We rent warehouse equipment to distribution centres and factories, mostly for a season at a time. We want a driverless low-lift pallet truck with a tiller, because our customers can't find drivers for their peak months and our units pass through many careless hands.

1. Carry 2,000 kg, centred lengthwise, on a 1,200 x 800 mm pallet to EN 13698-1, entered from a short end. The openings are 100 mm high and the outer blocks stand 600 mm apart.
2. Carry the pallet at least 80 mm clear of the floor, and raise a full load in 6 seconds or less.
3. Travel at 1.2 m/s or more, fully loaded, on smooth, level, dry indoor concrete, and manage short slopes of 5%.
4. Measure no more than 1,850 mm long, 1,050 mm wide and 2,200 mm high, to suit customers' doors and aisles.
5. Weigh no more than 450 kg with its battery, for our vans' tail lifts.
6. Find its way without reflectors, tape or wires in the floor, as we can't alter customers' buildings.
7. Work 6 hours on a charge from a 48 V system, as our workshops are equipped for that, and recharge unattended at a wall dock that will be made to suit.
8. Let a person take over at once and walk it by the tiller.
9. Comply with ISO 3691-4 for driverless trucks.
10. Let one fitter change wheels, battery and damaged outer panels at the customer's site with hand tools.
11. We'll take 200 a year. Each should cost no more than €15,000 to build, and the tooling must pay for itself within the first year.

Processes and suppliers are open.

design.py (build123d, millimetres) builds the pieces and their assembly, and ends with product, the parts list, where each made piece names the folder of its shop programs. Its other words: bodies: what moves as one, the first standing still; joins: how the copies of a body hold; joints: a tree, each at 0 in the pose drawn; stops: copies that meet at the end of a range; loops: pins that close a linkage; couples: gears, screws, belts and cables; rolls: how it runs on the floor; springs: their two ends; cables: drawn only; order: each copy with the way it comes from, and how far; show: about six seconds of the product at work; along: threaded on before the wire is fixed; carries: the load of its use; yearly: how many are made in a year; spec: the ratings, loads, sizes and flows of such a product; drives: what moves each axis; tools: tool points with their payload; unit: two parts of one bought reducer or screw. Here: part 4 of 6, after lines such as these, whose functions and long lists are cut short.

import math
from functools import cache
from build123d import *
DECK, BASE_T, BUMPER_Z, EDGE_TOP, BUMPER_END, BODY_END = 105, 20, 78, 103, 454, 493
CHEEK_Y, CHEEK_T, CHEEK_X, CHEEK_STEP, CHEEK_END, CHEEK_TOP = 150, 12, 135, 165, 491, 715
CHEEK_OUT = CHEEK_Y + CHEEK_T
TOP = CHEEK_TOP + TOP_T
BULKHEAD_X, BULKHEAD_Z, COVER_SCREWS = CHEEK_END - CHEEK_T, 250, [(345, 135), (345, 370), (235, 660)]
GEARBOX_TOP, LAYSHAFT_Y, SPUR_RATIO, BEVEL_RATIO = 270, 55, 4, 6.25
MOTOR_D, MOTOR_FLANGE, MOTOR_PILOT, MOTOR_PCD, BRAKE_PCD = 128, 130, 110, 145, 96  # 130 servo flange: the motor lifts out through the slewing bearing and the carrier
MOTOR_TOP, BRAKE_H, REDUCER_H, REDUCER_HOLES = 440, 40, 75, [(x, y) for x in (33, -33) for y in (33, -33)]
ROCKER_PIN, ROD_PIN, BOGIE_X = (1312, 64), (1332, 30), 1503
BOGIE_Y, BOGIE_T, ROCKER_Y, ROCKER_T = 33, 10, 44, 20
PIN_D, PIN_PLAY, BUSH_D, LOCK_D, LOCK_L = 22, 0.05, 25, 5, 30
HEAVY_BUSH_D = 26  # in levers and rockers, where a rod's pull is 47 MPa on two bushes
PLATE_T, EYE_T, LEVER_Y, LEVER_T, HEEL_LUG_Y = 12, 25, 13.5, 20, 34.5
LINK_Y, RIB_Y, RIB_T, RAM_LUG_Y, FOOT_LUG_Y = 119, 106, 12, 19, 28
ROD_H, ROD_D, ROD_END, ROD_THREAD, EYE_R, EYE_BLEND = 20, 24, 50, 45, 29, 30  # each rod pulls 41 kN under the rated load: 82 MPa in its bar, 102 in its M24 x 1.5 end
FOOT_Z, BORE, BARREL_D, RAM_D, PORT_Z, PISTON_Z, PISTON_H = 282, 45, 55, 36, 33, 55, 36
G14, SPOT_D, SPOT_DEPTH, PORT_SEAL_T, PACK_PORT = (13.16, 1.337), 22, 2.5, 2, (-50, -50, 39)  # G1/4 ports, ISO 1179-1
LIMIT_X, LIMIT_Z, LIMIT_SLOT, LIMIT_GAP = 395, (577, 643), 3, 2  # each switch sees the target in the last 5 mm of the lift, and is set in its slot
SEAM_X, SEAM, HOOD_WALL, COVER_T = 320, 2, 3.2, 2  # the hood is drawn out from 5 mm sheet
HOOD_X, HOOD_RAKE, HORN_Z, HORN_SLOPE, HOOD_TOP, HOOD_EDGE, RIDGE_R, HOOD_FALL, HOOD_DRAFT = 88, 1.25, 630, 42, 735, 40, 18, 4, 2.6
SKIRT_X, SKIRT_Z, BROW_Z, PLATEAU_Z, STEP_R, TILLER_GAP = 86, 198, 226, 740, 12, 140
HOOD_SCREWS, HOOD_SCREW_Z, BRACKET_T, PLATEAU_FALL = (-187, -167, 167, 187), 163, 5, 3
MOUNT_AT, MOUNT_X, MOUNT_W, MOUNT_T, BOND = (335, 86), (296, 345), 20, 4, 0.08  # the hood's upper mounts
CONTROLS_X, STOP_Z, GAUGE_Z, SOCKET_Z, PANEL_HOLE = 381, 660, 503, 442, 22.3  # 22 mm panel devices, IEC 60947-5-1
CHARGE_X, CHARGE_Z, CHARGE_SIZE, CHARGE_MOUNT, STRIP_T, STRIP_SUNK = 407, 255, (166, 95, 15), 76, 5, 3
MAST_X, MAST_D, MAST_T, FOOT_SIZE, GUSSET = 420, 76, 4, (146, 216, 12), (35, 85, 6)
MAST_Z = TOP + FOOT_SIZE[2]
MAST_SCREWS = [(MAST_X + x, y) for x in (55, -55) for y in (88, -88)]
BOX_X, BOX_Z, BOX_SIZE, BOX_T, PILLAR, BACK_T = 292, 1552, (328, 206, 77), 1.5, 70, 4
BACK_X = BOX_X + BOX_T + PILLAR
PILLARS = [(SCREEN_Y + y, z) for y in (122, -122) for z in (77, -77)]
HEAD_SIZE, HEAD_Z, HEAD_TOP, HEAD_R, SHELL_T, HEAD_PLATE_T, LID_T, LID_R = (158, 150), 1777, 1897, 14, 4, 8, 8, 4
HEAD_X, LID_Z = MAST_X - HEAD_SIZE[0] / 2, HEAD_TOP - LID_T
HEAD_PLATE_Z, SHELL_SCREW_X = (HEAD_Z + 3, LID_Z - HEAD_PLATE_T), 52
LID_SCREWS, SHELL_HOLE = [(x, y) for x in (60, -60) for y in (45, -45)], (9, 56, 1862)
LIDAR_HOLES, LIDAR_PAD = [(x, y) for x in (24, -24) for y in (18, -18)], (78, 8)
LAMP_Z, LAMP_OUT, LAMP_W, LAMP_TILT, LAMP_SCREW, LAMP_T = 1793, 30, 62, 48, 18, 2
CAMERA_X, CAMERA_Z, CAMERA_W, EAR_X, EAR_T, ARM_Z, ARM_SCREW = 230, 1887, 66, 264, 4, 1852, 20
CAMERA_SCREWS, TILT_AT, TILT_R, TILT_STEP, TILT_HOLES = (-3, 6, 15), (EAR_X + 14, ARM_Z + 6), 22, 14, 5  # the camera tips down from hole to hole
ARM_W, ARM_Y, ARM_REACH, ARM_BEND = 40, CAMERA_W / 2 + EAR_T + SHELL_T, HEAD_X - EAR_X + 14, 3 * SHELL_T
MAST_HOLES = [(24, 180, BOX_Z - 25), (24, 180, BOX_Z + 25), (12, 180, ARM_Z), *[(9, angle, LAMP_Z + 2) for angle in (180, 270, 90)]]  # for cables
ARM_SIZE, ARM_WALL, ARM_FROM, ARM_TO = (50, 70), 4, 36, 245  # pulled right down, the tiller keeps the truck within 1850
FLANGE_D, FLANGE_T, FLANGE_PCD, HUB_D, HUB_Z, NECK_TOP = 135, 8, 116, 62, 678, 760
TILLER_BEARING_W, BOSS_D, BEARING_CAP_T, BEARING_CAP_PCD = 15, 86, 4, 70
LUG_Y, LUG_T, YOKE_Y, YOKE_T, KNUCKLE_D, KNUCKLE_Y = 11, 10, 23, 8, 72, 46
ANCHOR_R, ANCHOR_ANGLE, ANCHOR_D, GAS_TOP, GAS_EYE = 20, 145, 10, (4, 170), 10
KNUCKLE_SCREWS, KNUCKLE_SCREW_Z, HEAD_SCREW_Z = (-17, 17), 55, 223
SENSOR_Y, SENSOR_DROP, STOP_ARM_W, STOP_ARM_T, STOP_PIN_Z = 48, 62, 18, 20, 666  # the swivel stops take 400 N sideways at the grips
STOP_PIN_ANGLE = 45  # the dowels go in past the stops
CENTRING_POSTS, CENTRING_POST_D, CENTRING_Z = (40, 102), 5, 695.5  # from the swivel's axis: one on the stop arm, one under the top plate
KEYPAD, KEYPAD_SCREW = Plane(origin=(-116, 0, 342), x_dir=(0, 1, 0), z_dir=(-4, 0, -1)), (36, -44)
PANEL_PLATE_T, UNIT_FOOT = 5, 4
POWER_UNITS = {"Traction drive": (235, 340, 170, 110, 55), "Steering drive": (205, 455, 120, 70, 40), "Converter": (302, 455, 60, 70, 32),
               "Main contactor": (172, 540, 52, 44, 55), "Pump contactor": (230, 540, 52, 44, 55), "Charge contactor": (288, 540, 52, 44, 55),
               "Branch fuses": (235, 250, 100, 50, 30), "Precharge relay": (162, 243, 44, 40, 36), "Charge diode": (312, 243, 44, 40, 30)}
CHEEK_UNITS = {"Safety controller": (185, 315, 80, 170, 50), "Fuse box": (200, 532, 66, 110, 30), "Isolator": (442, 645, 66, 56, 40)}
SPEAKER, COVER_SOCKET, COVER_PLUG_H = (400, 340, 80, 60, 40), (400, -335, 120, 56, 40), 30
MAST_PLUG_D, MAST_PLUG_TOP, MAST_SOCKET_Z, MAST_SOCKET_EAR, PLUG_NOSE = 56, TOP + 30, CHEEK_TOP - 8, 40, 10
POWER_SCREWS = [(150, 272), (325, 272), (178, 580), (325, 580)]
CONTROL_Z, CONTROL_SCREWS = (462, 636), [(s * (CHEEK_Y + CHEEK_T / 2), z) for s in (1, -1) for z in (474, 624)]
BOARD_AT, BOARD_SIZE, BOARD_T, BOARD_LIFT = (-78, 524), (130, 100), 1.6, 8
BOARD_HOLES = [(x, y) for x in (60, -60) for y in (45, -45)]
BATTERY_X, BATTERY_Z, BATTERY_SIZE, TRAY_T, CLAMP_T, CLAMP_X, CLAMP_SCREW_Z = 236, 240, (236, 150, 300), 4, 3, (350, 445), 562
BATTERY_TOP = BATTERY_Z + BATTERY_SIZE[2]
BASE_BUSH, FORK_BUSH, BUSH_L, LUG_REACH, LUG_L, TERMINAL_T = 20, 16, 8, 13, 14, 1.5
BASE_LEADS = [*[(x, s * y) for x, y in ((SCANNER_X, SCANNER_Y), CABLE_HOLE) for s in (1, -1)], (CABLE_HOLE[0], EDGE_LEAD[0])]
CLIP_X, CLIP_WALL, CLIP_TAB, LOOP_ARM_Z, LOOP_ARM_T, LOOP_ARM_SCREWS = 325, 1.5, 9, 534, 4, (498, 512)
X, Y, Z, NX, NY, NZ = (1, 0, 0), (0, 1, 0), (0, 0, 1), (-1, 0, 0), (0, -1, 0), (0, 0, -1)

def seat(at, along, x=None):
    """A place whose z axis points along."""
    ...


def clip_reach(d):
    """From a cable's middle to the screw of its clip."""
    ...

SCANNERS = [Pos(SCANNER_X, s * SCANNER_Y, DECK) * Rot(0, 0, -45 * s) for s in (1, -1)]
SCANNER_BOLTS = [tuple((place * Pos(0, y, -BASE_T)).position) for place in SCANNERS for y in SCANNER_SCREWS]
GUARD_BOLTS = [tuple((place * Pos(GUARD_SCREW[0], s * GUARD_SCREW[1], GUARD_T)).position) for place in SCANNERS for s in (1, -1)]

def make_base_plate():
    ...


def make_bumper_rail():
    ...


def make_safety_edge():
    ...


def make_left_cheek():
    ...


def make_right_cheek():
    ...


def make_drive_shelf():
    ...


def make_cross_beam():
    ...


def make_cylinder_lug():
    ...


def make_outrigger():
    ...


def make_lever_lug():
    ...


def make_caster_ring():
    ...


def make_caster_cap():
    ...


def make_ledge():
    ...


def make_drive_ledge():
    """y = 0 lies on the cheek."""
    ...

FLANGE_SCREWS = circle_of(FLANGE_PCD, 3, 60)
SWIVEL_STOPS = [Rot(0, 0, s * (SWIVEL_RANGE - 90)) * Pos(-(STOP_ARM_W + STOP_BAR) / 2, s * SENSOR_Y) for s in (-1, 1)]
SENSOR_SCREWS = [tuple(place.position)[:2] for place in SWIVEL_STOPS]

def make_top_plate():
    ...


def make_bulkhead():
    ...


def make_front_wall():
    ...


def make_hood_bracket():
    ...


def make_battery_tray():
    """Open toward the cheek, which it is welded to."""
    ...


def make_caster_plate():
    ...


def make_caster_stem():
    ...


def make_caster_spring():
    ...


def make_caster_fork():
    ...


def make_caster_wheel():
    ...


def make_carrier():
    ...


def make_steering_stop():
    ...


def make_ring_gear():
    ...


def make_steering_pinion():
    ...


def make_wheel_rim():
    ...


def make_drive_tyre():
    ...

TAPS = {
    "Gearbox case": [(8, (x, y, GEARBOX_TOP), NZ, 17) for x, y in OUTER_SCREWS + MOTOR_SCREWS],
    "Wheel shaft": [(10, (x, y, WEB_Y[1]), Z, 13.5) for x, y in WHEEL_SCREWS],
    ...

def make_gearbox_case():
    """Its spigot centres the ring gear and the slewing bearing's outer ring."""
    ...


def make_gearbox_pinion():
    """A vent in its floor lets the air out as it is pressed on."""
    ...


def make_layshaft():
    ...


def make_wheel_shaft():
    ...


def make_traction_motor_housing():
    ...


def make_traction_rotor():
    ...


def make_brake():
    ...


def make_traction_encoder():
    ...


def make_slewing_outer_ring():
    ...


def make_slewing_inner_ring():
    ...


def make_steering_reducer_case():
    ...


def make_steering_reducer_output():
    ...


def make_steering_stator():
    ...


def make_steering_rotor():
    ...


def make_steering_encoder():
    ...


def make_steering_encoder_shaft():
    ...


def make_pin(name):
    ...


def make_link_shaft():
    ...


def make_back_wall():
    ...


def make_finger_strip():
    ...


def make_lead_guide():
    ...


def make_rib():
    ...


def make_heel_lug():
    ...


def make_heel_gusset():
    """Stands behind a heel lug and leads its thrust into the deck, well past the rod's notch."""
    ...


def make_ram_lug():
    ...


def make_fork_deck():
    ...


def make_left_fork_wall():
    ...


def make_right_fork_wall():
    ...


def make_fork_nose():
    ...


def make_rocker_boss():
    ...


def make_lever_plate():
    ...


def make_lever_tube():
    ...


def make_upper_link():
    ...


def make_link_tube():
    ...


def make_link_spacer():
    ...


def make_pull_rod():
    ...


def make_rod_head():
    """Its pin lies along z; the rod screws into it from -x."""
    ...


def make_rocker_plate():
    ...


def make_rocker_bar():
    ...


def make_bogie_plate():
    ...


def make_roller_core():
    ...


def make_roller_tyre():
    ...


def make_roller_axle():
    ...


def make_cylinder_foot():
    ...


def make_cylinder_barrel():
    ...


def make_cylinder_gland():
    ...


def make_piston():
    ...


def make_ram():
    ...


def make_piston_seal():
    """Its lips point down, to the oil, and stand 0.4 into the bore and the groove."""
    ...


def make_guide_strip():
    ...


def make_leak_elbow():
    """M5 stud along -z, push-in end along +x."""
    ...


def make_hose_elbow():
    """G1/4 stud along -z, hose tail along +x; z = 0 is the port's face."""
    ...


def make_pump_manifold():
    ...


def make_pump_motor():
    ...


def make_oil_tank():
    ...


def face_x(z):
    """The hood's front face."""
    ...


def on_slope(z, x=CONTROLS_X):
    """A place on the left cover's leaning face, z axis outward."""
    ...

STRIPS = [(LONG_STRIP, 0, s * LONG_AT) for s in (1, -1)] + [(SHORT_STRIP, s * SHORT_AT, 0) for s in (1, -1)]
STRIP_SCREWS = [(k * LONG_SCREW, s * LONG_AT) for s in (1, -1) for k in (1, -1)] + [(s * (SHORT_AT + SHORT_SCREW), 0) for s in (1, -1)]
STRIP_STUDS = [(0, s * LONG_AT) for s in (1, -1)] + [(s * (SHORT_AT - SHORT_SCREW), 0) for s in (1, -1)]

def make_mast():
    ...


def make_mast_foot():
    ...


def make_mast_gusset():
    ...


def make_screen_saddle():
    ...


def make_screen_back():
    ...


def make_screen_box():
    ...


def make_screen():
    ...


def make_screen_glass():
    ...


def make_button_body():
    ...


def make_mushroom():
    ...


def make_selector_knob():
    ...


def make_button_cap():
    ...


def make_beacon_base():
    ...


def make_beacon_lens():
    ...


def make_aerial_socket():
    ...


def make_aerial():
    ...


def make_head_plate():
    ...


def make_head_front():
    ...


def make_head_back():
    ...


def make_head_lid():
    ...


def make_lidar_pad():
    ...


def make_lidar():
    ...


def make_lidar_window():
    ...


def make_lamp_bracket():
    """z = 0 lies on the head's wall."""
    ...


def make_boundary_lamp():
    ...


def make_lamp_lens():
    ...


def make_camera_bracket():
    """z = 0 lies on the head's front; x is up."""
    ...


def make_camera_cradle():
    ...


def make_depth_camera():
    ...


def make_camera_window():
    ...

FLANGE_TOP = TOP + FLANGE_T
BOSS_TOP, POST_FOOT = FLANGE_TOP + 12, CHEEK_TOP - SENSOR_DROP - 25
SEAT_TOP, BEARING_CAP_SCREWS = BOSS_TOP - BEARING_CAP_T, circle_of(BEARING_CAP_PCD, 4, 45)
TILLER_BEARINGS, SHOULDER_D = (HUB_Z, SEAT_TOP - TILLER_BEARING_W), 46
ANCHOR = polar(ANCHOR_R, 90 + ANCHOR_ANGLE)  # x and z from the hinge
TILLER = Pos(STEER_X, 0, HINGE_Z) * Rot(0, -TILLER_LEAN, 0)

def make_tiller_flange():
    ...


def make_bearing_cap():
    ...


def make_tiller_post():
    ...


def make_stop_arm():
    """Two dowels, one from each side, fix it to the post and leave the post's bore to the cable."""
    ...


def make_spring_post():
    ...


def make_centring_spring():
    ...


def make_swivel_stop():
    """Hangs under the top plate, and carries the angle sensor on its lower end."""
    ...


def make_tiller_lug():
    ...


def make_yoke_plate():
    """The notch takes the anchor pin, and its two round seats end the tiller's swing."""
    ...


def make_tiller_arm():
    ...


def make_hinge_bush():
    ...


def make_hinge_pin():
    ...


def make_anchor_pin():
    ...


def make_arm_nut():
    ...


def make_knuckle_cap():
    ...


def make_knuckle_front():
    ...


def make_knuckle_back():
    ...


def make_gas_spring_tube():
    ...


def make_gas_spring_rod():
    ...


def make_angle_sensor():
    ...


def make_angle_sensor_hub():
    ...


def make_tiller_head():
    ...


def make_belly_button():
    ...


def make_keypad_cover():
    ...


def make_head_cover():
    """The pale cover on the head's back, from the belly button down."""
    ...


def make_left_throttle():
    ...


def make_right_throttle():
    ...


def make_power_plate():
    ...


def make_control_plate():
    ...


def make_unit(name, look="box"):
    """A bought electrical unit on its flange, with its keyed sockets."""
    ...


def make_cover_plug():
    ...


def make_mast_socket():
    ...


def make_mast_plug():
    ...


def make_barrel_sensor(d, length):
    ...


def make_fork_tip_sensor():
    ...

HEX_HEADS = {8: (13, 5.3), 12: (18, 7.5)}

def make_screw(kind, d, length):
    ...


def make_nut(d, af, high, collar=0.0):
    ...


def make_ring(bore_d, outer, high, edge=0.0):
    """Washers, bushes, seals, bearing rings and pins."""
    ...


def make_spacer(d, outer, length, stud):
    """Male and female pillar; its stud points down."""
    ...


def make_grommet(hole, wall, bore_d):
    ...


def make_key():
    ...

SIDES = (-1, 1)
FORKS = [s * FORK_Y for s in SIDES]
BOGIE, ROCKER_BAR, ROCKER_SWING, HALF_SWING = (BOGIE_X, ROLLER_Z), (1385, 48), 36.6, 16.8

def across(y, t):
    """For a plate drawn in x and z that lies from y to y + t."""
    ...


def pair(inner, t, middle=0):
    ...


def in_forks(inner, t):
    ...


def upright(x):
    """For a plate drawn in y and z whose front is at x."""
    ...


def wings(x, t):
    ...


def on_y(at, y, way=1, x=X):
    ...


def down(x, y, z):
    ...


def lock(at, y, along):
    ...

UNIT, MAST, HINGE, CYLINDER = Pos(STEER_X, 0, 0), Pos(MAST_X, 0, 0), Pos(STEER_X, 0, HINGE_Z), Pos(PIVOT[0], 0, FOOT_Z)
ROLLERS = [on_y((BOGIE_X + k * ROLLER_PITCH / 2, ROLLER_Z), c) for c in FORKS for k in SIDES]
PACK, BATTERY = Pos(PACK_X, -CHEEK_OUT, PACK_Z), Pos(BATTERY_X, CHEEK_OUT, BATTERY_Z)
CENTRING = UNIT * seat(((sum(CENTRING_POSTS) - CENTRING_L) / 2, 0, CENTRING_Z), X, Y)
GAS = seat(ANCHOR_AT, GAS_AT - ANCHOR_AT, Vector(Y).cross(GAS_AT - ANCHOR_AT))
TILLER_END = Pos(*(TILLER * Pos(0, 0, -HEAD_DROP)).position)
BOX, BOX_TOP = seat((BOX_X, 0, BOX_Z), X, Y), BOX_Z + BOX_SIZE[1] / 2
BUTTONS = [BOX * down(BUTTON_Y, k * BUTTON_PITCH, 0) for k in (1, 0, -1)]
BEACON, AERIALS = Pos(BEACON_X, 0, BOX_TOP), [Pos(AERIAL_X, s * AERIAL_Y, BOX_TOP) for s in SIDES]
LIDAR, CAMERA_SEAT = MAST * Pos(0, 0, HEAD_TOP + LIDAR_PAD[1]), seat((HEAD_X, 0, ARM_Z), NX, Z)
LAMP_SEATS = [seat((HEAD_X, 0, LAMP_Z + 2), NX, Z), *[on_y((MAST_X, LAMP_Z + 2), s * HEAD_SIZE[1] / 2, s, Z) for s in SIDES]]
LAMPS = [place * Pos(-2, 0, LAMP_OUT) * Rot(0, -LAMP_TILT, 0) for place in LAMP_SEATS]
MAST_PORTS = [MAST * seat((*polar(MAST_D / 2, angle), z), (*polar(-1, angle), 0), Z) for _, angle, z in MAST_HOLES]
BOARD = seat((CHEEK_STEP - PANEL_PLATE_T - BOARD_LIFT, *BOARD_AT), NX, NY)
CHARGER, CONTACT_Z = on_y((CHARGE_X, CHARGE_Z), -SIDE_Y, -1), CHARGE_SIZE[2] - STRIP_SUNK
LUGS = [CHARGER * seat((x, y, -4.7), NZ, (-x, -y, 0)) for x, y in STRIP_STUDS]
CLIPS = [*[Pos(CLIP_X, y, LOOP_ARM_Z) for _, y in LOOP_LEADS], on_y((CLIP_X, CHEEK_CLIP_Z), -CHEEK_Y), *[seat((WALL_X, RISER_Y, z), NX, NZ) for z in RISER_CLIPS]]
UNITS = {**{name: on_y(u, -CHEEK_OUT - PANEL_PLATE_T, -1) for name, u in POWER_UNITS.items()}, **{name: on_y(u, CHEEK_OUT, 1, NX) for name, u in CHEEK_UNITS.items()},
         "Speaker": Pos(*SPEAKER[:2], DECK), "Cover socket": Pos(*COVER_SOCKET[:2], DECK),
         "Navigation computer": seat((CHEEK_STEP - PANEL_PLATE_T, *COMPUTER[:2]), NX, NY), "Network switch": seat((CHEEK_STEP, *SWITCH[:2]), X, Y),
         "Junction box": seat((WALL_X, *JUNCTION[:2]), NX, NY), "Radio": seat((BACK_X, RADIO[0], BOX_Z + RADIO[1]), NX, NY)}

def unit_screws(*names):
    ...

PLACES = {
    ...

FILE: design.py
    "Rocker bar": [Pos(ROCKER_BAR[0], c, ROCKER_BAR[1]) * across(0, 0) for c in FORKS],
    "Rocker bush": [place * Pos(*at) for place in in_forks(ROCKER_Y, ROCKER_T) for at in (ROCKER_PIN, ROD_PIN)],
    "Bogie pin": [on_y(BOGIE, c + s * (ROCKER_Y + ROCKER_T), -s, Z) for c in FORKS for s in SIDES],
    "Bogie lock pin": [lock(BOGIE, c + s * (ROCKER_Y + ROCKER_T / 2), Z) for c in FORKS for s in SIDES],
    "Bogie plate": [on_y(BOGIE, c + s * BOGIE_Y, s) for c in FORKS for s in SIDES],
    "Bogie bush": [on_y(BOGIE, c + s * BOGIE_Y, s) for c in FORKS for s in SIDES],
    "Roller axle": ROLLERS,
    "Roller core": ROLLERS,
    "Roller tyre": ROLLERS,
    "Roller bearing inner": [r * Pos(0, 0, z) for r in ROLLERS for z in (-31, 17)],
    "Roller bearing outer": [r * Pos(0, 0, z) for r in ROLLERS for z in (-31, 17)],
    "Roller shim": [r * Pos(0, 0, z) for r in ROLLERS for z in (-BOGIE_Y, BOGIE_Y - 2)],
    "Axle screw, thread lock": [r * place for r in ROLLERS for place in (down(0, 0, -BOGIE_Y - BOGIE_T), Pos(0, 0, BOGIE_Y + BOGIE_T))],
    # Tiller
    "Tiller flange": [UNIT],
    "Flange screw": [UNIT * Pos(x, y, FLANGE_TOP) for x, y in FLANGE_SCREWS],
    "Tiller bearing inner": [UNIT * Pos(0, 0, z) for z in TILLER_BEARINGS],
    "Tiller bearing outer": [UNIT * Pos(0, 0, z) for z in TILLER_BEARINGS],
    "Bearing cap": [UNIT * Pos(0, 0, SEAT_TOP)],
    "Bearing cap screw": [UNIT * Pos(x, y, BOSS_TOP) for x, y in BEARING_CAP_SCREWS],
    "Tiller post": [UNIT],
    "Tiller lug": [HINGE * place for place in pair(LUG_Y, LUG_T)],
    "Post spacer": [UNIT * Pos(0, 0, HUB_Z - 2)],
    "Stop arm": [UNIT * Pos(0, 0, STOP_PIN_Z - STOP_ARM_T / 2)],
    "Stop arm pin": [UNIT * Rot(0, 0, STOP_PIN_ANGLE) * on_y((0, STOP_PIN_Z), s * 7.5, s) for s in SIDES],
    "Swivel stop": [UNIT * place * Pos(0, 0, CHEEK_TOP - SENSOR_DROP) for place in SWIVEL_STOPS],
    "Spring post": [UNIT * Pos(CENTRING_POSTS[0], 0, STOP_PIN_Z + STOP_ARM_T / 2), UNIT * down(CENTRING_POSTS[1], 0, CHEEK_TOP)],
    "Centring spring": [CENTRING],
    "Angle sensor": [UNIT],
    "Angle sensor hub": [UNIT * Pos(0, 0, POST_FOOT + 2)],
    "Hub set screw": [UNIT * seat((16.5, 0, POST_FOOT + 6), X)],
    "Sensor screw": [UNIT * down(x, y, CHEEK_TOP - SENSOR_DROP - 3) for x, y in SENSOR_SCREWS],
    "Hinge pin": [HINGE * on_y((0, 0), 0)],
    "Anchor pin": [HINGE * on_y(ANCHOR, 0)],
    "Knuckle cap": [HINGE * on_y((0, 0), s * (KNUCKLE_Y + 1), s) for s in SIDES],
    "Knuckle cap screw, thread lock": [HINGE * on_y((0, 0), s * (KNUCKLE_Y + 7), s) for s in SIDES],
    "Tiller arm": [TILLER],
    "Yoke plate": [TILLER * place for place in pair(YOKE_Y, YOKE_T)],
    "Hinge bush": [HINGE * on_y((0, 0), 0, s) for s in SIDES],
    "Gas spring pin": [TILLER * on_y(GAS_TOP, -35)],
    "Gas spring spacer": [TILLER * on_y(GAS_TOP, s * (GAS_EYE + 1) / 2, s) for s in SIDES],
    "Gas spring tube": [GAS],
    "Gas spring rod": [GAS],
    "Knuckle front": [TILLER],
    "Knuckle back": [TILLER],
    "Knuckle screw": [TILLER * seat((s * (ARM_SIZE[0] / 2 + 2), y, KNUCKLE_SCREW_Z), (s, 0, 0)) for s in SIDES for y in KNUCKLE_SCREWS],
    "Tiller head": [TILLER_END],
    "Belly button": [TILLER_END],
    "Keypad cover": [TILLER_END],
    "Keypad screw": [TILLER_END * seat(at, KEYPAD.z_dir) for _, at, _, _ in TAPS["Keypad cover"]],
    "Head cover": [TILLER_END],
    "Left throttle": [TILLER_END],
    "Right throttle": [TILLER_END],
    "Arm nut": [TILLER * seat((ARM_SIZE[0] / 2 - ARM_WALL, y, HEAD_SCREW_Z), NX, Z) for y in KNUCKLE_SCREWS],
    "Tiller head screw": [TILLER * seat((ARM_SIZE[0] / 2 + 6, y, HEAD_SCREW_Z), X) for y in KNUCKLE_SCREWS],
    # Mast and screen box
    "Mast foot": [MAST * Pos(0, 0, TOP)],
    "Mast": [MAST],
    "Mast gusset": [MAST * Rot(0, 0, a) * Pos(MAST_D / 2, 0, MAST_Z) * across(-GUSSET[2] / 2, GUSSET[2]) for a in (0, 90, 270)],
    "Mast screw": [Pos(x, y, MAST_Z) for x, y in MAST_SCREWS],
    "Mast socket": [MAST],
    "Mast plug": [MAST],
    "Mast socket screw": [MAST * down(0, s * MAST_SOCKET_EAR, CHEEK_TOP - UNIT_FOOT) for s in SIDES],
    "Screen saddle": [MAST * Pos(0, 0, BOX_Z + s * 74 - GUSSET[2] / 2) for s in SIDES],
    "Screen back": [BOX * Pos(0, 0, BOX_T + PILLAR)],
    "Mast grommet": MAST_PORTS[:2],
    "Screen grommet": [seat((BACK_X, 0, z), X, Y) for _, _, z in MAST_HOLES[:2]],
    "Screen box": [BOX],
    "Screen": [BOX],
    "Screen glass": [BOX],
    "Screen pillar": [BOX * Pos(y, z, BOX_T) for y, z in PILLARS],
    "Screen screw": [BOX * Pos(y, z, BOX_T + PILLAR + BACK_T) for y, z in PILLARS],
    "Stop button body": BUTTONS[:1],
    "Stop button": BUTTONS[:1],
    "Mode switch": BUTTONS[1:2],
    "Selector knob": BUTTONS[1:2],
    "Start button body": BUTTONS[2:],
    "Start button": BUTTONS[2:],
    "Beacon base": [BEACON],
    "Beacon lens": [BEACON],
    "Box nut": [place * down(0, 0, -BOX_T) for place in [*BUTTONS, BEACON]],
    "Aerial socket": AERIALS,
    "Aerial": AERIALS,
    "Aerial nut": [place * down(0, 0, -BOX_T) for place in AERIALS],
    "Radio": [UNITS["Radio"]],
    "Radio screw": unit_screws("Radio"),
    # Sensor head
    "Head plate": [MAST * Pos(0, 0, z) for z in HEAD_PLATE_Z],
    "Head front": [MAST],
    "Head back": [MAST * Rot(0, 0, 180)],
    "Shell screw": [MAST * on_y((k * SHELL_SCREW_X, z + HEAD_PLATE_T / 2), s * HEAD_SIZE[1] / 2, s) for s in SIDES for k in SIDES for z in HEAD_PLATE_Z],
    "Head lid": [MAST * Pos(0, 0, LID_Z)],
    "Lid screw": [MAST * Pos(x, y, HEAD_TOP) for x, y in LID_SCREWS],
    "Lidar pad": [MAST * Pos(0, 0, HEAD_TOP)],
    "Lidar": [LIDAR],
    "Lidar window": [LIDAR],
    "Lidar screw": [MAST * down(x, y, LID_Z) for x, y in LIDAR_HOLES],
    "Lamp bracket": LAMP_SEATS,
    "Lamp grommet": [*[place * Pos(0, 0, -SHELL_T) for place in LAMP_SEATS], *MAST_PORTS[3:]],
    "Lamp bracket screw": [place * Pos(0, s * LAMP_SCREW, 2) for place in LAMP_SEATS for s in SIDES],
    "Boundary lamp": LAMPS,
    "Lamp lens": LAMPS,
    "Lamp screw, thread lock": [place * on_y((0, 0), s * (LAMP_W / 2 + 2), s) for place in LAMPS for s in SIDES],
    "Camera bracket": [CAMERA_SEAT],
    "Camera grommet": [CAMERA_SEAT * Pos(0, 0, -SHELL_T), MAST_PORTS[2]],
    "Camera bracket screw": [CAMERA_SEAT * Pos(0, s * ARM_SCREW, SHELL_T) for s in SIDES],
    "Camera cradle": [Pos(0, 0, 0)],
    "Depth camera": [Pos(CAMERA_X, 0, CAMERA_Z)],
    "Camera window": [Pos(CAMERA_X, 0, CAMERA_Z)],
    "Camera screw": [on_y((EAR_X, CAMERA_Z + z), s * (CAMERA_W / 2 + EAR_T), s) for s in SIDES for z in CAMERA_SCREWS],
    "Camera tilt screw, thread lock": [on_y((x, TILT_AT[1]), s * ARM_Y, s) for s in SIDES for x in (TILT_AT[0], TILT_AT[0] - TILT_R)],
    # Electrics
    "Power plate": [across(-CHEEK_OUT - PANEL_PLATE_T, PANEL_PLATE_T)],
    "Power plate screw": [on_y(at, -CHEEK_OUT - PANEL_PLATE_T, -1) for at in POWER_SCREWS],
    "Traction drive": [UNITS["Traction drive"]],
    "Steering drive": [UNITS["Steering drive"]],
    "Converter": [UNITS["Converter"]],
    "Main contactor": [UNITS["Main contactor"]],
    "Pump contactor": [UNITS["Pump contactor"]],
    "Charge contactor": [UNITS["Charge contactor"]],
    "Branch fuses": [UNITS["Branch fuses"]],
    "Precharge relay": [UNITS["Precharge relay"]],
    "Charge diode": [UNITS["Charge diode"]],
    "Power unit screw": unit_screws(*POWER_UNITS),
    "Safety controller": [UNITS["Safety controller"]],
    "Speaker": [UNITS["Speaker"]],
    "Fuse box": [UNITS["Fuse box"]],
    "Isolator": [UNITS["Isolator"]],
    "Cheek unit screw": unit_screws(*CHEEK_UNITS),
    "Speaker screw": unit_screws("Speaker"),
    "Cover socket": [UNITS["Cover socket"]],
    "Cover plug": [UNITS["Cover socket"] * Pos(0, 0, COVER_SOCKET[4])],
    "Cover socket screw": unit_screws("Cover socket"),
    "Control plate": [upright(CHEEK_STEP - PANEL_PLATE_T)],
    "Control plate screw": [seat((CHEEK_STEP - PANEL_PLATE_T, y, z), NX) for y, z in CONTROL_SCREWS],
    "Navigation computer": [UNITS["Navigation computer"]],
    "Network switch": [UNITS["Network switch"]],
    "Control unit screw": unit_screws("Navigation computer", "Network switch"),
    "IO board": [BOARD],
    "Board pillar": [BOARD * Pos(x, y, -BOARD_LIFT) for x, y in BOARD_HOLES],
    "Board screw": [BOARD * Pos(x, y, BOARD_T) for x, y in BOARD_HOLES],
    "Battery": [BATTERY],

    "Battery clamp": [Pos(x, CHEEK_OUT, BATTERY_TOP) for x in CLAMP_X],
    "Clamp screw": [on_y((x, CLAMP_SCREW_Z), CHEEK_OUT + 3) for x in CLAMP_X],
    "Lift switch": [on_y((LIMIT_X, z), LINK_Y + PLATE_T + HEX_HEADS[8][1] + LIMIT_GAP, -1) for z in LIMIT_Z],
    "Lift switch nut": [on_y((LIMIT_X, z), y, s) for y, s in ((CHEEK_Y, -1), (CHEEK_OUT, 1)) for z in LIMIT_Z],
    "Loop arm": [Pos(CLIP_X, 0, 0)],
    "Loop arm screw": [on_y((CLIP_X, z), LOOP_ARM_T - CHEEK_Y) for z in LOOP_ARM_SCREWS],
    "Motor cable clip": CLIPS[:1],
    "Cable clip": CLIPS[1:],
    "Clip screw": [place * Pos(0, -clip_reach(5 if k else 12), 2) for k, place in enumerate(CLIPS)],
    "Base lead bush": [Pos(x, y, DECK - BUSH_L) for x, y in BASE_LEADS],
    # Covers and what they carry
    "Hood": [Pos(0, 0, 0)],
    "Hood mount": pair(MOUNT_AT[1] - MOUNT_W / 2, MOUNT_W),
    "Mount washer": [Pos(MOUNT_AT[0], s * MOUNT_AT[1], TOP + MOUNT_T) for s in SIDES],
    "Mount screw": [Pos(MOUNT_AT[0], s * MOUNT_AT[1], TOP + MOUNT_T + 1.2) for s in SIDES],
    "Front panel": [Pos(face_x(0) - BOND, 0, 0) * Rot(0, HOOD_RAKE, 0) * seat((0, 0, 0), NX, NY)],
    "Hood screw": [seat((SKIRT_X, y, HOOD_SCREW_Z), NX) for y in HOOD_SCREWS],
    "Left cover": [Pos(0, 0, 0)],
    "Right cover": [Pos(0, 0, 0)],
    "Rear panel": wings(CHEEK_END, COVER_T),
    "Cover screw": [seat((BODY_END, s * y, z), X) for s in SIDES for y, z in COVER_SCREWS],
    "Side stop collar": [on_slope(STOP_Z)],
    "Side stop button": [on_slope(STOP_Z)],
    "Battery gauge": [on_slope(GAUGE_Z)],
    "Gauge dial": [on_slope(GAUGE_Z) * Pos(0, 0, 3)],
    "Gauge nut": [on_slope(GAUGE_Z) * down(0, 0, -COVER_T)],
    "Service socket": [on_slope(SOCKET_Z)],
    "Socket cap": [on_slope(SOCKET_Z)],
    "Cover nut": [on_slope(z) * down(0, 0, -COVER_T) for z in (STOP_Z, SOCKET_Z)],
    "Charging plate": [CHARGER],
    "Power contact": [CHARGER * Pos(x, y, CONTACT_Z) for _, x, y in STRIPS[:2]],
    "Pilot contact": [CHARGER * Pos(x, y, CONTACT_Z) for _, x, y in STRIPS[2:]],
    "Contact screw": [CHARGER * Pos(x, y, CONTACT_Z + STRIP_T) for x, y in STRIP_SCREWS],
    "Contact stud": [CHARGER * Pos(x, y, CONTACT_Z + STRIP_T) for x, y in STRIP_STUDS],
    "Contact sleeve": [CHARGER * Pos(x, y, 0) for x, y in STRIP_STUDS],
    "Power lug": LUGS[:2],
    "Pilot lug": LUGS[2:],
    "Lug nut": [place * Pos(0, 0, TERMINAL_T) for place in LUGS],
    "Contact nut": [CHARGER * down(x, y, 0) for x, y in STRIP_STUDS],
    "Charging plate screw": [CHARGER * Pos(s * CHARGE_MOUNT, 0, CHARGE_SIZE[2] - 6) for s in SIDES],
    "Charging plate nut": [CHARGER * down(s * CHARGE_MOUNT, 0, -COVER_T) for s in SIDES],
    "Scanner guard": SCANNERS,
    "Guard screw": [Pos(*at) for at in GUARD_BOLTS],
    "Safety scanner": SCANNERS,
    "Scanner window": SCANNERS,
    "Scanner screw": [down(*at) for at in SCANNER_BOLTS],
}

if __name__ == "__main__":
    assembly = Compound(children=[
        *[place * make_base_plate() for place in PLACES["Base plate"]],  # Base plate
        *[place * make_bumper_rail() for place in PLACES["Bumper rail"]],  # Bumper rail
        *[place * make_safety_edge() for place in PLACES["Safety edge"]],  # Safety edge
        *[place * make_left_cheek() for place in PLACES["Left cheek"]],  # Left cheek
        *[place * make_right_cheek() for place in PLACES["Right cheek"]],  # Right cheek
        *[place * make_drive_shelf() for place in PLACES["Drive shelf"]],  # Drive shelf
        *[place * make_cross_beam() for place in PLACES["Cross beam"]],  # Cross beam
        *[place * make_cylinder_lug() for place in PLACES["Cylinder lug"]],  # Cylinder lug
        *[place * make_outrigger() for place in PLACES["Outrigger"]],  # Outrigger
        *[place * make_lever_lug() for place in PLACES["Lever lug"]],  # Lever lug
        *[place * make_caster_ring() for place in PLACES["Caster ring"]],  # Caster ring
        *[place * make_caster_cap() for place in PLACES["Caster cap"]],  # Caster cap
        *[place * make_ledge() for place in PLACES["Ledge"]],  # Ledge
        *[place * make_drive_ledge() for place in PLACES["Drive ledge"]],  # Drive ledge
        *[place * make_bulkhead() for place in PLACES["Bulkhead"]],  # Bulkhead
        *[place * make_front_wall() for place in PLACES["Front wall"]],  # Front wall
        *[place * make_hood_bracket() for place in PLACES["Hood bracket"]],  # Hood bracket
        *[place * make_battery_tray() for place in PLACES["Battery tray"]],  # Battery tray
        *[place * make_top_plate() for place in PLACES["Top plate"]],  # Top plate
        *[place * make_screw("ISO4762", 8, 25) for place in PLACES["Top plate screw"]],  # Top plate screw
        *[place * make_caster_plate() for place in PLACES["Caster plate"]],  # Caster plate
        *[place * make_caster_stem() for place in PLACES["Caster stem"]],  # Caster stem
        *[place * make_caster_spring() for place in PLACES["Caster spring"]],  # Caster spring
        *[place * make_caster_fork() for place in PLACES["Caster fork"]],  # Caster fork
        *[place * make_caster_wheel() for place in PLACES["Caster wheel"]],  # Caster wheel
        *[place * make_ring(12.1, 20, 44) for place in PLACES["Caster sleeve"]],  # Caster sleeve
        *[place * make_screw("ISO4017", 12, 70) for place in PLACES["Caster axle"]],  # Caster axle
        *[place * make_nut(12, 18, 10.8, 3.6) for place in PLACES["Caster nut"]],  # Caster nut
        *[place * make_screw("ISO4762", 8, 16) for place in PLACES["Caster screw, thread lock"]],  # Caster screw, thread lock
        *[place * make_carrier() for place in PLACES["Carrier"]],  # Carrier
        *[place * make_screw("ISO4762", 8, 30) for place in PLACES["Ledge screw, thread lock"]],  # Ledge screw, thread lock
        *[place * make_steering_stop() for place in PLACES["Steering stop"]],  # Steering stop
        *[place * make_slewing_inner_ring() for place in PLACES["Slewing inner ring"]],  # Slewing inner ring
        *[place * make_slewing_outer_ring() for place in PLACES["Slewing outer ring"]],  # Slewing outer ring
        *[place * make_screw("ISO4762", 8, 30) for place in PLACES["Carrier screw"]],  # Carrier screw
        *[place * make_screw("ISO4762", 8, 50) for place in PLACES["Ring gear screw"]],  # Ring gear screw
        *[place * make_screw("ISO4762", 8, 12) for place in PLACES["Steering stop screw, thread lock"]],  # Steering stop screw, thread lock
        *[place * make_ring_gear() for place in PLACES["Ring gear"]],  # Ring gear
        *[place * make_gearbox_case() for place in PLACES["Gearbox case"]],  # Gearbox case
        *[place * make_gearbox_pinion() for place in PLACES["Gearbox pinion"]],  # Gearbox pinion
        *[place * make_layshaft() for place in PLACES["Layshaft"]],  # Layshaft
        *[place * make_wheel_shaft() for place in PLACES["Wheel shaft"]],  # Wheel shaft
        *[place * make_ring(40.05, 68, 17) for place in PLACES["Wheel bearing"]],  # Wheel bearing
        *[place * make_ring(40.05, 68, 5) for place in PLACES["Wheel shaft seal"]],  # Wheel shaft seal
        *[place * make_wheel_rim() for place in PLACES["Wheel rim"]],  # Wheel rim
        *[place * make_drive_tyre() for place in PLACES["Drive tyre"]],  # Drive tyre
        *[place * make_screw("ISO4762", 10, 25) for place in PLACES["Wheel screw, thread lock"]],  # Wheel screw, thread lock
        *[place * make_traction_motor_housing() for place in PLACES["Traction motor housing"]],  # Traction motor housing
        *[place * make_ring(73, MOTOR_D - 10, MOTOR_TOP - GEARBOX_TOP - 70) for place in PLACES["Traction stator"]],  # Traction stator
        *[place * make_traction_rotor() for place in PLACES["Traction rotor"]],  # Traction rotor
        *[place * make_ring(20, 47, 14) for place in PLACES["Motor bearing"]],  # Motor bearing
        *[place * make_screw("ISO4762", 8, 25) for place in PLACES["Motor screw"]],  # Motor screw
        *[place * make_brake() for place in PLACES["Brake"]],  # Brake
        *[place * make_ring(19.9, 82, 8.8) for place in PLACES["Brake disc"]],  # Brake disc
        *[place * make_screw("ISO4762", 6, 50) for place in PLACES["Brake screw"]],  # Brake screw
        *[place * make_traction_encoder() for place in PLACES["Traction encoder"]],  # Traction encoder
        *[place * make_ring(10, 36, 8) for place in PLACES["Encoder disc"]],  # Encoder disc
        *[place * make_screw("ISO4762", 4, 10) for place in PLACES["Encoder screw"]],  # Encoder screw
        *[place * make_steering_reducer_case() for place in PLACES["Steering reducer case"]],  # Steering reducer case
        *[place * make_steering_reducer_output() for place in PLACES["Steering reducer output"]],  # Steering reducer output
        *[place * make_steering_stator() for place in PLACES["Steering stator"]],  # Steering stator
        *[place * make_steering_rotor() for place in PLACES["Steering rotor"]],  # Steering rotor
        *[place * make_screw("ISO4762", 5, 16) for place in PLACES["Reducer screw"]],  # Reducer screw
        *[place * make_steering_encoder() for place in PLACES["Steering encoder"]],  # Steering encoder
        *[place * make_steering_encoder_shaft() for place in PLACES["Steering encoder shaft"]],  # Steering encoder shaft
        *[place * make_screw("ISO4762", 4, 12) for place in PLACES["Steering encoder screw"]],  # Steering encoder screw
        *[place * make_steering_pinion() for place in PLACES["Steering pinion"]],  # Steering pinion
        *[place * make_key() for place in PLACES["Pinion key"]],  # Pinion key
        *[place * make_ring(5.3, 20, 2) for place in PLACES["Pinion washer"]],  # Pinion washer
        *[place * make_screw("ISO7380", 5, 12) for place in PLACES["Pinion screw, thread lock"]],  # Pinion screw, thread lock
        *[place * make_cylinder_foot() for place in PLACES["Cylinder foot"]],  # Cylinder foot
        *[place * make_cylinder_barrel() for place in PLACES["Cylinder barrel"]],  # Cylinder barrel
        *[place * make_cylinder_gland() for place in PLACES["Cylinder gland"]],  # Cylinder gland
        *[place * make_piston() for place in PLACES["Piston"]],  # Piston
        *[place * make_ram() for place in PLACES["Ram"]],  # Ram
        *[place * make_piston_seal() for place in PLACES["Piston seal"]],  # Piston seal
        *[place * make_guide_strip() for place in PLACES["Guide strip"]],  # Guide strip
        *[place * make_ring(RAM_D, 42, 6) for place in PLACES["Wiper"]],  # Wiper
        *[place * make_ring(PIN_D, BUSH_D, PLATE_T) for place in PLACES["Foot bush"]],  # Foot bush
        *[place * make_pin("Cylinder pin") for place in PLACES["Cylinder pin"]],  # Cylinder pin
        *[place * make_ring(3, LOCK_D, LOCK_L) for place in PLACES["Cylinder lock pin"]],  # Cylinder lock pin
        *[place * make_ring(13.7, 20.6, PORT_SEAL_T) for place in PLACES["Port seal"]],  # Port seal
        *[place * make_hose_elbow() for place in PLACES["Hose elbow"]],  # Hose elbow
        *[place * make_leak_elbow() for place in PLACES["Leak-off elbow"]],  # Leak-off elbow
        *[place * make_pump_manifold() for place in PLACES["Pump manifold"]],  # Pump manifold
        *[place * make_pump_motor() for place in PLACES["Pump motor"]],  # Pump motor
        *[place * make_oil_tank() for place in PLACES["Oil tank"]],  # Oil tank
        *[place * make_screw("ISO4762", 5, 16) for place in PLACES["Pump flange screw"]],  # Pump flange screw
        *[place * make_screw("ISO4762", 8, 110) for place in PLACES["Pack screw"]],  # Pack screw
        *[place * make_back_wall() for place in PLACES["Back wall"]],  # Back wall
        *[place * make_rib() for place in PLACES["Rib"]],  # Rib
        *[place * make_heel_lug() for place in PLACES["Heel lug"]],  # Heel lug
        *[place * make_heel_gusset() for place in PLACES["Heel gusset"]],  # Heel gusset
        *[place * make_ram_lug() for place in PLACES["Ram lug"]],  # Ram lug
        *[place * make_fork_deck() for place in PLACES["Fork deck"]],  # Fork deck
        *[place * make_left_fork_wall() for place in PLACES["Left fork wall"]],  # Left fork wall
        *[place * make_right_fork_wall() for place in PLACES["Right fork wall"]],  # Right fork wall
        *[place * make_fork_nose() for place in PLACES["Fork nose"]],  # Fork nose
        *[place * make_lead_guide() for place in PLACES["Lead guide"]],  # Lead guide
        *[place * make_finger_strip() for place in PLACES["Finger strip"]],  # Finger strip
        *[place * make_ring(4, FORK_BUSH + 0.4, BUSH_L) for place in PLACES["Fork lead bush"]],  # Fork lead bush
        *[place * make_ring(5, FORK_BUSH + 0.4, BUSH_L) for place in PLACES["Riser bush"]],  # Riser bush
        *[place * make_rocker_boss() for place in PLACES["Rocker boss"]],  # Rocker boss
        *[place * make_pin("Pivot pin") for place in PLACES["Pivot pin"]],  # Pivot pin
        *[place * make_pin("Rocker pin") for place in PLACES["Rocker pin"]],  # Rocker pin
        *[place * make_pin("Ram shaft") for place in PLACES["Ram shaft"]],  # Ram shaft
        *[place * make_ring(3, LOCK_D, LOCK_L) for place in PLACES["Pivot lock pin"]],  # Pivot lock pin
        *[place * make_ring(3, LOCK_D, LOCK_L) for place in PLACES["Boss lock pin"]],  # Boss lock pin
        *[place * make_ring(3, LOCK_D, LOCK_L) for place in PLACES["Ram lock pin"]],  # Ram lock pin
        *[place * make_fork_tip_sensor() for place in PLACES["Fork tip sensor"]],  # Fork tip sensor
        *[place * make_screw("ISO10642", 5, 16) for place in PLACES["Tip screw"]],  # Tip screw
        *[place * make_barrel_sensor(18, 45) for place in PLACES["Pallet sensor"]],  # Pallet sensor
        *[place * make_nut(18, 24, 4) for place in PLACES["Pallet sensor nut"]],  # Pallet sensor nut
        *[place * make_unit("Junction box") for place in PLACES["Junction box"]],  # Junction box
        *[place * make_screw("ISO4762", 4, 10) for place in PLACES["Junction screw"]],  # Junction screw
        *[place * make_lever_plate() for place in PLACES["Lever plate"]],  # Lever plate
        *[place * make_lever_tube() for place in PLACES["Lever tube"]],  # Lever tube
        *[place * make_ring(PIN_D, HEAVY_BUSH_D, LEVER_T) for place in PLACES["Lever bush"]],  # Lever bush
        *[place * make_pin("Lever pin") for place in PLACES["Lever pin"]],  # Lever pin
        *[place * make_ring(3, LOCK_D, LOCK_L) for place in PLACES["Lever lock pin"]],  # Lever lock pin
        *[place * make_upper_link() for place in PLACES["Upper link"]],  # Upper link
        *[place * make_link_tube() for place in PLACES["Link tube"]],  # Link tube
        *[place * make_ring(PIN_D, BUSH_D, PLATE_T) for place in PLACES["Link bush"]],  # Link bush
        *[place * make_screw("ISO4017", 8, 10) for place in PLACES["Lift target, thread lock"]],  # Lift target, thread lock
        *[place * make_link_shaft() for place in PLACES["Link shaft"]],  # Link shaft
        *[place * make_link_spacer() for place in PLACES["Link spacer"]],  # Link spacer
        *[place * make_ring(8.4, 30, 3) for place in PLACES["Link washer"]],  # Link washer
        *[place * make_screw("ISO4762", 8, 16) for place in PLACES["Link screw, thread lock"]],  # Link screw, thread lock
        *[place * make_pull_rod() for place in PLACES["Pull rod"]],  # Pull rod
        *[place * make_rod_head() for place in PLACES["Rod head"]],  # Rod head
        *[place * make_nut(ROD_D, 36, 12) for place in PLACES["Rod lock nut"]],  # Rod lock nut
        *[place * make_pin("Rod pin") for place in PLACES["Rod pin"]],  # Rod pin
        *[place * make_ring(3, LOCK_D, LOCK_L) for place in PLACES["Rod lock pin"]],  # Rod lock pin
        *[place * make_rocker_plate() for place in PLACES["Rocker plate"]],  # Rocker plate
        *[place * make_rocker_bar() for place in PLACES["Rocker bar"]],  # Rocker bar
        *[place * make_ring(PIN_D, HEAVY_BUSH_D, ROCKER_T) for place in PLACES["Rocker bush"]],  # Rocker bush
        *[place * make_pin("Bogie pin") for place in PLACES["Bogie pin"]],  # Bogie pin
        *[place * make_ring(3, LOCK_D, LOCK_L) for place in PLACES["Bogie lock pin"]],  # Bogie lock pin
        *[place * make_bogie_plate() for place in PLACES["Bogie plate"]],  # Bogie plate
        *[place * make_ring(PIN_D, BUSH_D, BOGIE_T) for place in PLACES["Bogie bush"]],  # Bogie bush
        *[place * make_roller_axle() for place in PLACES["Roller axle"]],  # Roller axle
        *[place * make_roller_core() for place in PLACES["Roller core"]],  # Roller core
        *[place * make_roller_tyre() for place in PLACES["Roller tyre"]],  # Roller tyre
        *[place * make_ring(20, 28.6, 14) for place in PLACES["Roller bearing inner"]],  # Roller bearing inner
        *[place * make_ring(29.2, 47, 14, 0.3) for place in PLACES["Roller bearing outer"]],  # Roller bearing outer
        *[place * make_ring(20.1, 28, 2) for place in PLACES["Roller shim"]],  # Roller shim
        *[place * make_screw("ISO10642", 10, 20) for place in PLACES["Axle screw, thread lock"]],  # Axle screw, thread lock
        *[place * make_tiller_flange() for place in PLACES["Tiller flange"]],  # Tiller flange
        *[place * make_screw("ISO10642", 6, 20) for place in PLACES["Flange screw"]],  # Flange screw
        *[place * make_ring(25, 33.6, TILLER_BEARING_W) for place in PLACES["Tiller bearing inner"]],  # Tiller bearing inner
        *[place * make_ring(34.2, 52, TILLER_BEARING_W, 0.3) for place in PLACES["Tiller bearing outer"]],  # Tiller bearing outer
        *[place * make_bearing_cap() for place in PLACES["Bearing cap"]],  # Bearing cap
        *[place * make_screw("ISO10642", 4, 10) for place in PLACES["Bearing cap screw"]],  # Bearing cap screw
        *[place * make_tiller_post() for place in PLACES["Tiller post"]],  # Tiller post
        *[place * make_tiller_lug() for place in PLACES["Tiller lug"]],  # Tiller lug
        *[place * make_ring(25.1, 31, 2) for place in PLACES["Post spacer"]],  # Post spacer
        *[place * make_stop_arm() for place in PLACES["Stop arm"]],  # Stop arm
        *[place * make_ring(0, 10, 16, 0.6) for place in PLACES["Stop arm pin"]],  # Stop arm pin
        *[place * make_swivel_stop() for place in PLACES["Swivel stop"]],  # Swivel stop
        *[place * make_spring_post() for place in PLACES["Spring post"]],  # Spring post
        *[place * make_centring_spring() for place in PLACES["Centring spring"]],  # Centring spring
        *[place * make_angle_sensor() for place in PLACES["Angle sensor"]],  # Angle sensor
        *[place * make_angle_sensor_hub() for place in PLACES["Angle sensor hub"]],  # Angle sensor hub
        *[place * make_screw("ISO4026", 3, 4) for place in PLACES["Hub set screw"]],  # Hub set screw
        *[place * make_screw("ISO4762", 4, 10) for place in PLACES["Sensor screw"]],  # Sensor screw
        *[place * make_hinge_pin() for place in PLACES["Hinge pin"]],  # Hinge pin
        *[place * make_anchor_pin() for place in PLACES["Anchor pin"]],  # Anchor pin
        *[place * make_knuckle_cap() for place in PLACES["Knuckle cap"]],  # Knuckle cap
        *[place * make_screw("ISO10642", 6, 16) for place in PLACES["Knuckle cap screw, thread lock"]],  # Knuckle cap screw, thread lock
        *[place * make_tiller_arm() for place in PLACES["Tiller arm"]],  # Tiller arm
        *[place * make_yoke_plate() for place in PLACES["Yoke plate"]],  # Yoke plate
        *[place * make_hinge_bush() for place in PLACES["Hinge bush"]],  # Hinge bush
        *[place * make_ring(0, 8, 70, 0.8) for place in PLACES["Gas spring pin"]],  # Gas spring pin
        *[place * make_ring(8.2, 12, 25) for place in PLACES["Gas spring spacer"]],  # Gas spring spacer
        *[place * make_gas_spring_tube() for place in PLACES["Gas spring tube"]],  # Gas spring tube
        *[place * make_gas_spring_rod() for place in PLACES["Gas spring rod"]],  # Gas spring rod
        *[place * make_knuckle_front() for place in PLACES["Knuckle front"]],  # Knuckle front
        *[place * make_knuckle_back() for place in PLACES["Knuckle back"]],  # Knuckle back
        *[place * make_screw("ISO7380", 4, 6) for place in PLACES["Knuckle screw"]],  # Knuckle screw
        *[place * make_tiller_head() for place in PLACES["Tiller head"]],  # Tiller head
        *[place * make_belly_button() for place in PLACES["Belly button"]],  # Belly button
        *[place * make_keypad_cover() for place in PLACES["Keypad cover"]],  # Keypad cover
        *[place * make_screw("ISO7380", 4, 6) for place in PLACES["Keypad screw"]],  # Keypad screw
        *[place * make_head_cover() for place in PLACES["Head cover"]],  # Head cover
        *[place * make_left_throttle() for place in PLACES["Left throttle"]],  # Left throttle
        *[place * make_right_throttle() for place in PLACES["Right throttle"]],  # Right throttle
        *[place * make_arm_nut() for place in PLACES["Arm nut"]],  # Arm nut
        *[place * make_screw("ISO4762", 6, 16) for place in PLACES["Tiller head screw"]],  # Tiller head screw
        *[place * make_mast_foot() for place in PLACES["Mast foot"]],  # Mast foot
        *[place * make_mast() for place in PLACES["Mast"]],  # Mast
        *[place * make_mast_gusset() for place in PLACES["Mast gusset"]],  # Mast gusset
        *[place * make_screw("ISO10642", 10, 25) for place in PLACES["Mast screw"]],  # Mast screw
        *[place * make_mast_socket() for place in PLACES["Mast socket"]],  # Mast socket
        *[place * make_mast_plug() for place in PLACES["Mast plug"]],  # Mast plug
        *[place * make_screw("ISO4762", 4, 12) for place in PLACES["Mast socket screw"]],  # Mast socket screw
        *[place * make_screen_saddle() for place in PLACES["Screen saddle"]],  # Screen saddle
        *[place * make_screen_back() for place in PLACES["Screen back"]],  # Screen back
        *[place * make_grommet(24, 7, 21) for place in PLACES["Mast grommet"]],  # Mast grommet
        *[place * make_grommet(24, BACK_T, 21) for place in PLACES["Screen grommet"]],  # Screen grommet
        *[place * make_screen_box() for place in PLACES["Screen box"]],  # Screen box
        *[place * make_screen() for place in PLACES["Screen"]],  # Screen
        *[place * make_screen_glass() for place in PLACES["Screen glass"]],  # Screen glass
        *[place * make_spacer(4, 8, PILLAR, 6) for place in PLACES["Screen pillar"]],  # Screen pillar
        *[place * make_screw("ISO7380", 4, 10) for place in PLACES["Screen screw"]],  # Screen screw
        *[place * make_button_body() for place in PLACES["Stop button body"]],  # Stop button body
        *[place * make_mushroom() for place in PLACES["Stop button"]],  # Stop button
        *[place * make_button_body() for place in PLACES["Mode switch"]],  # Mode switch
        *[place * make_selector_knob() for place in PLACES["Selector knob"]],  # Selector knob
        *[place * make_button_body() for place in PLACES["Start button body"]],  # Start button body
        *[place * make_button_cap() for place in PLACES["Start button"]],  # Start button
        *[place * make_beacon_base() for place in PLACES["Beacon base"]],  # Beacon base
        *[place * make_beacon_lens() for place in PLACES["Beacon lens"]],  # Beacon lens
        *[place * make_nut(22, 27, 4) for place in PLACES["Box nut"]],  # Box nut
        *[place * make_aerial_socket() for place in PLACES["Aerial socket"]],  # Aerial socket
        *[place * make_aerial() for place in PLACES["Aerial"]],  # Aerial
        *[place * make_nut(8, 11, 4) for place in PLACES["Aerial nut"]],  # Aerial nut
        *[place * make_unit("Radio") for place in PLACES["Radio"]],  # Radio
        *[place * make_screw("ISO4762", 4, 8) for place in PLACES["Radio screw"]],  # Radio screw
        *[place * make_head_plate() for place in PLACES["Head plate"]],  # Head plate
        *[place * make_head_front() for place in PLACES["Head front"]],  # Head front
        *[place * make_head_back() for place in PLACES["Head back"]],  # Head back
        *[place * make_screw("ISO7380", 4, 10) for place in PLACES["Shell screw"]],  # Shell screw
        *[place * make_head_lid() for place in PLACES["Head lid"]],  # Head lid
        *[place * make_screw("ISO10642", 5, 16) for place in PLACES["Lid screw"]],  # Lid screw
        *[place * make_lidar_pad() for place in PLACES["Lidar pad"]],  # Lidar pad
        *[place * make_lidar() for place in PLACES["Lidar"]],  # Lidar
        *[place * make_lidar_window() for place in PLACES["Lidar window"]],  # Lidar window
        *[place * make_screw("ISO4762", 4, 20) for place in PLACES["Lidar screw"]],  # Lidar screw
        *[place * make_lamp_bracket() for place in PLACES["Lamp bracket"]],  # Lamp bracket
        *[place * make_grommet(9, SHELL_T + LAMP_T, 6.5) for place in PLACES["Lamp grommet"]],  # Lamp grommet
        *[place * make_screw("ISO7380", 4, 6) for place in PLACES["Lamp bracket screw"]],  # Lamp bracket screw
        *[place * make_boundary_lamp() for place in PLACES["Boundary lamp"]],  # Boundary lamp
        *[place * make_lamp_lens() for place in PLACES["Lamp lens"]],  # Lamp lens
        *[place * make_screw("ISO7380", 5, 10) for place in PLACES["Lamp screw, thread lock"]],  # Lamp screw, thread lock
        *[place * make_camera_bracket() for place in PLACES["Camera bracket"]],  # Camera bracket
        *[place * make_grommet(12, 2 * SHELL_T, 8.5) for place in PLACES["Camera grommet"]],  # Camera grommet
        *[place * make_screw("ISO7380", 4, 8) for place in PLACES["Camera bracket screw"]],  # Camera bracket screw
        *[place * make_camera_cradle() for place in PLACES["Camera cradle"]],  # Camera cradle
        *[place * make_depth_camera() for place in PLACES["Depth camera"]],  # Depth camera
        *[place * make_camera_window() for place in PLACES["Camera window"]],  # Camera window
        *[place * make_screw("ISO7380", 3, 8) for place in PLACES["Camera screw"]],  # Camera screw
        *[place * make_screw("ISO7380", 3, 8) for place in PLACES["Camera tilt screw, thread lock"]],  # Camera tilt screw, thread lock
        *[place * make_power_plate() for place in PLACES["Power plate"]],  # Power plate
        *[place * make_screw("ISO4762", 5, 12) for place in PLACES["Power plate screw"]],  # Power plate screw
        *[place * make_unit("Traction drive", "fins") for place in PLACES["Traction drive"]],  # Traction drive
        *[place * make_unit("Steering drive", "fins") for place in PLACES["Steering drive"]],  # Steering drive
        *[place * make_unit("Converter", "box") for place in PLACES["Converter"]],  # Converter
        *[place * make_unit("Main contactor", "box") for place in PLACES["Main contactor"]],  # Main contactor
        *[place * make_unit("Pump contactor", "box") for place in PLACES["Pump contactor"]],  # Pump contactor
        *[place * make_unit("Charge contactor", "box") for place in PLACES["Charge contactor"]],  # Charge contactor
        *[place * make_unit("Branch fuses", "box") for place in PLACES["Branch fuses"]],  # Branch fuses
        *[place * make_unit("Precharge relay") for place in PLACES["Precharge relay"]],  # Precharge relay
        *[place * make_unit("Charge diode") for place in PLACES["Charge diode"]],  # Charge diode
        *[place * make_screw("ISO4762", 4, 8) for place in PLACES["Power unit screw"]],  # Power unit screw
        *[place * make_unit("Safety controller", "box") for place in PLACES["Safety controller"]],  # Safety controller
        *[place * make_unit("Speaker", "can") for place in PLACES["Speaker"]],  # Speaker
        *[place * make_unit("Fuse box", "box") for place in PLACES["Fuse box"]],  # Fuse box
        *[place * make_unit("Isolator", "switch") for place in PLACES["Isolator"]],  # Isolator
        *[place * make_screw("ISO4762", 4, 10) for place in PLACES["Cheek unit screw"]],  # Cheek unit screw
        *[place * make_screw("ISO4762", 4, 10) for place in PLACES["Speaker screw"]],  # Speaker screw
        *[place * make_unit("Cover socket", "socket") for place in PLACES["Cover socket"]],  # Cover socket
        *[place * make_cover_plug() for place in PLACES["Cover plug"]],  # Cover plug
        *[place * make_screw("ISO4762", 4, 10) for place in PLACES["Cover socket screw"]],  # Cover socket screw
        *[place * make_control_plate() for place in PLACES["Control plate"]],  # Control plate
        *[place * make_screw("ISO4762", 4, 12) for place in PLACES["Control plate screw"]],  # Control plate screw
        *[place * make_unit("Navigation computer", "fins") for place in PLACES["Navigation computer"]],  # Navigation computer
        *[place * make_unit("Network switch") for place in PLACES["Network switch"]],  # Network switch
        *[place * make_screw("ISO4762", 4, 8) for place in PLACES["Control unit screw"]],  # Control unit screw
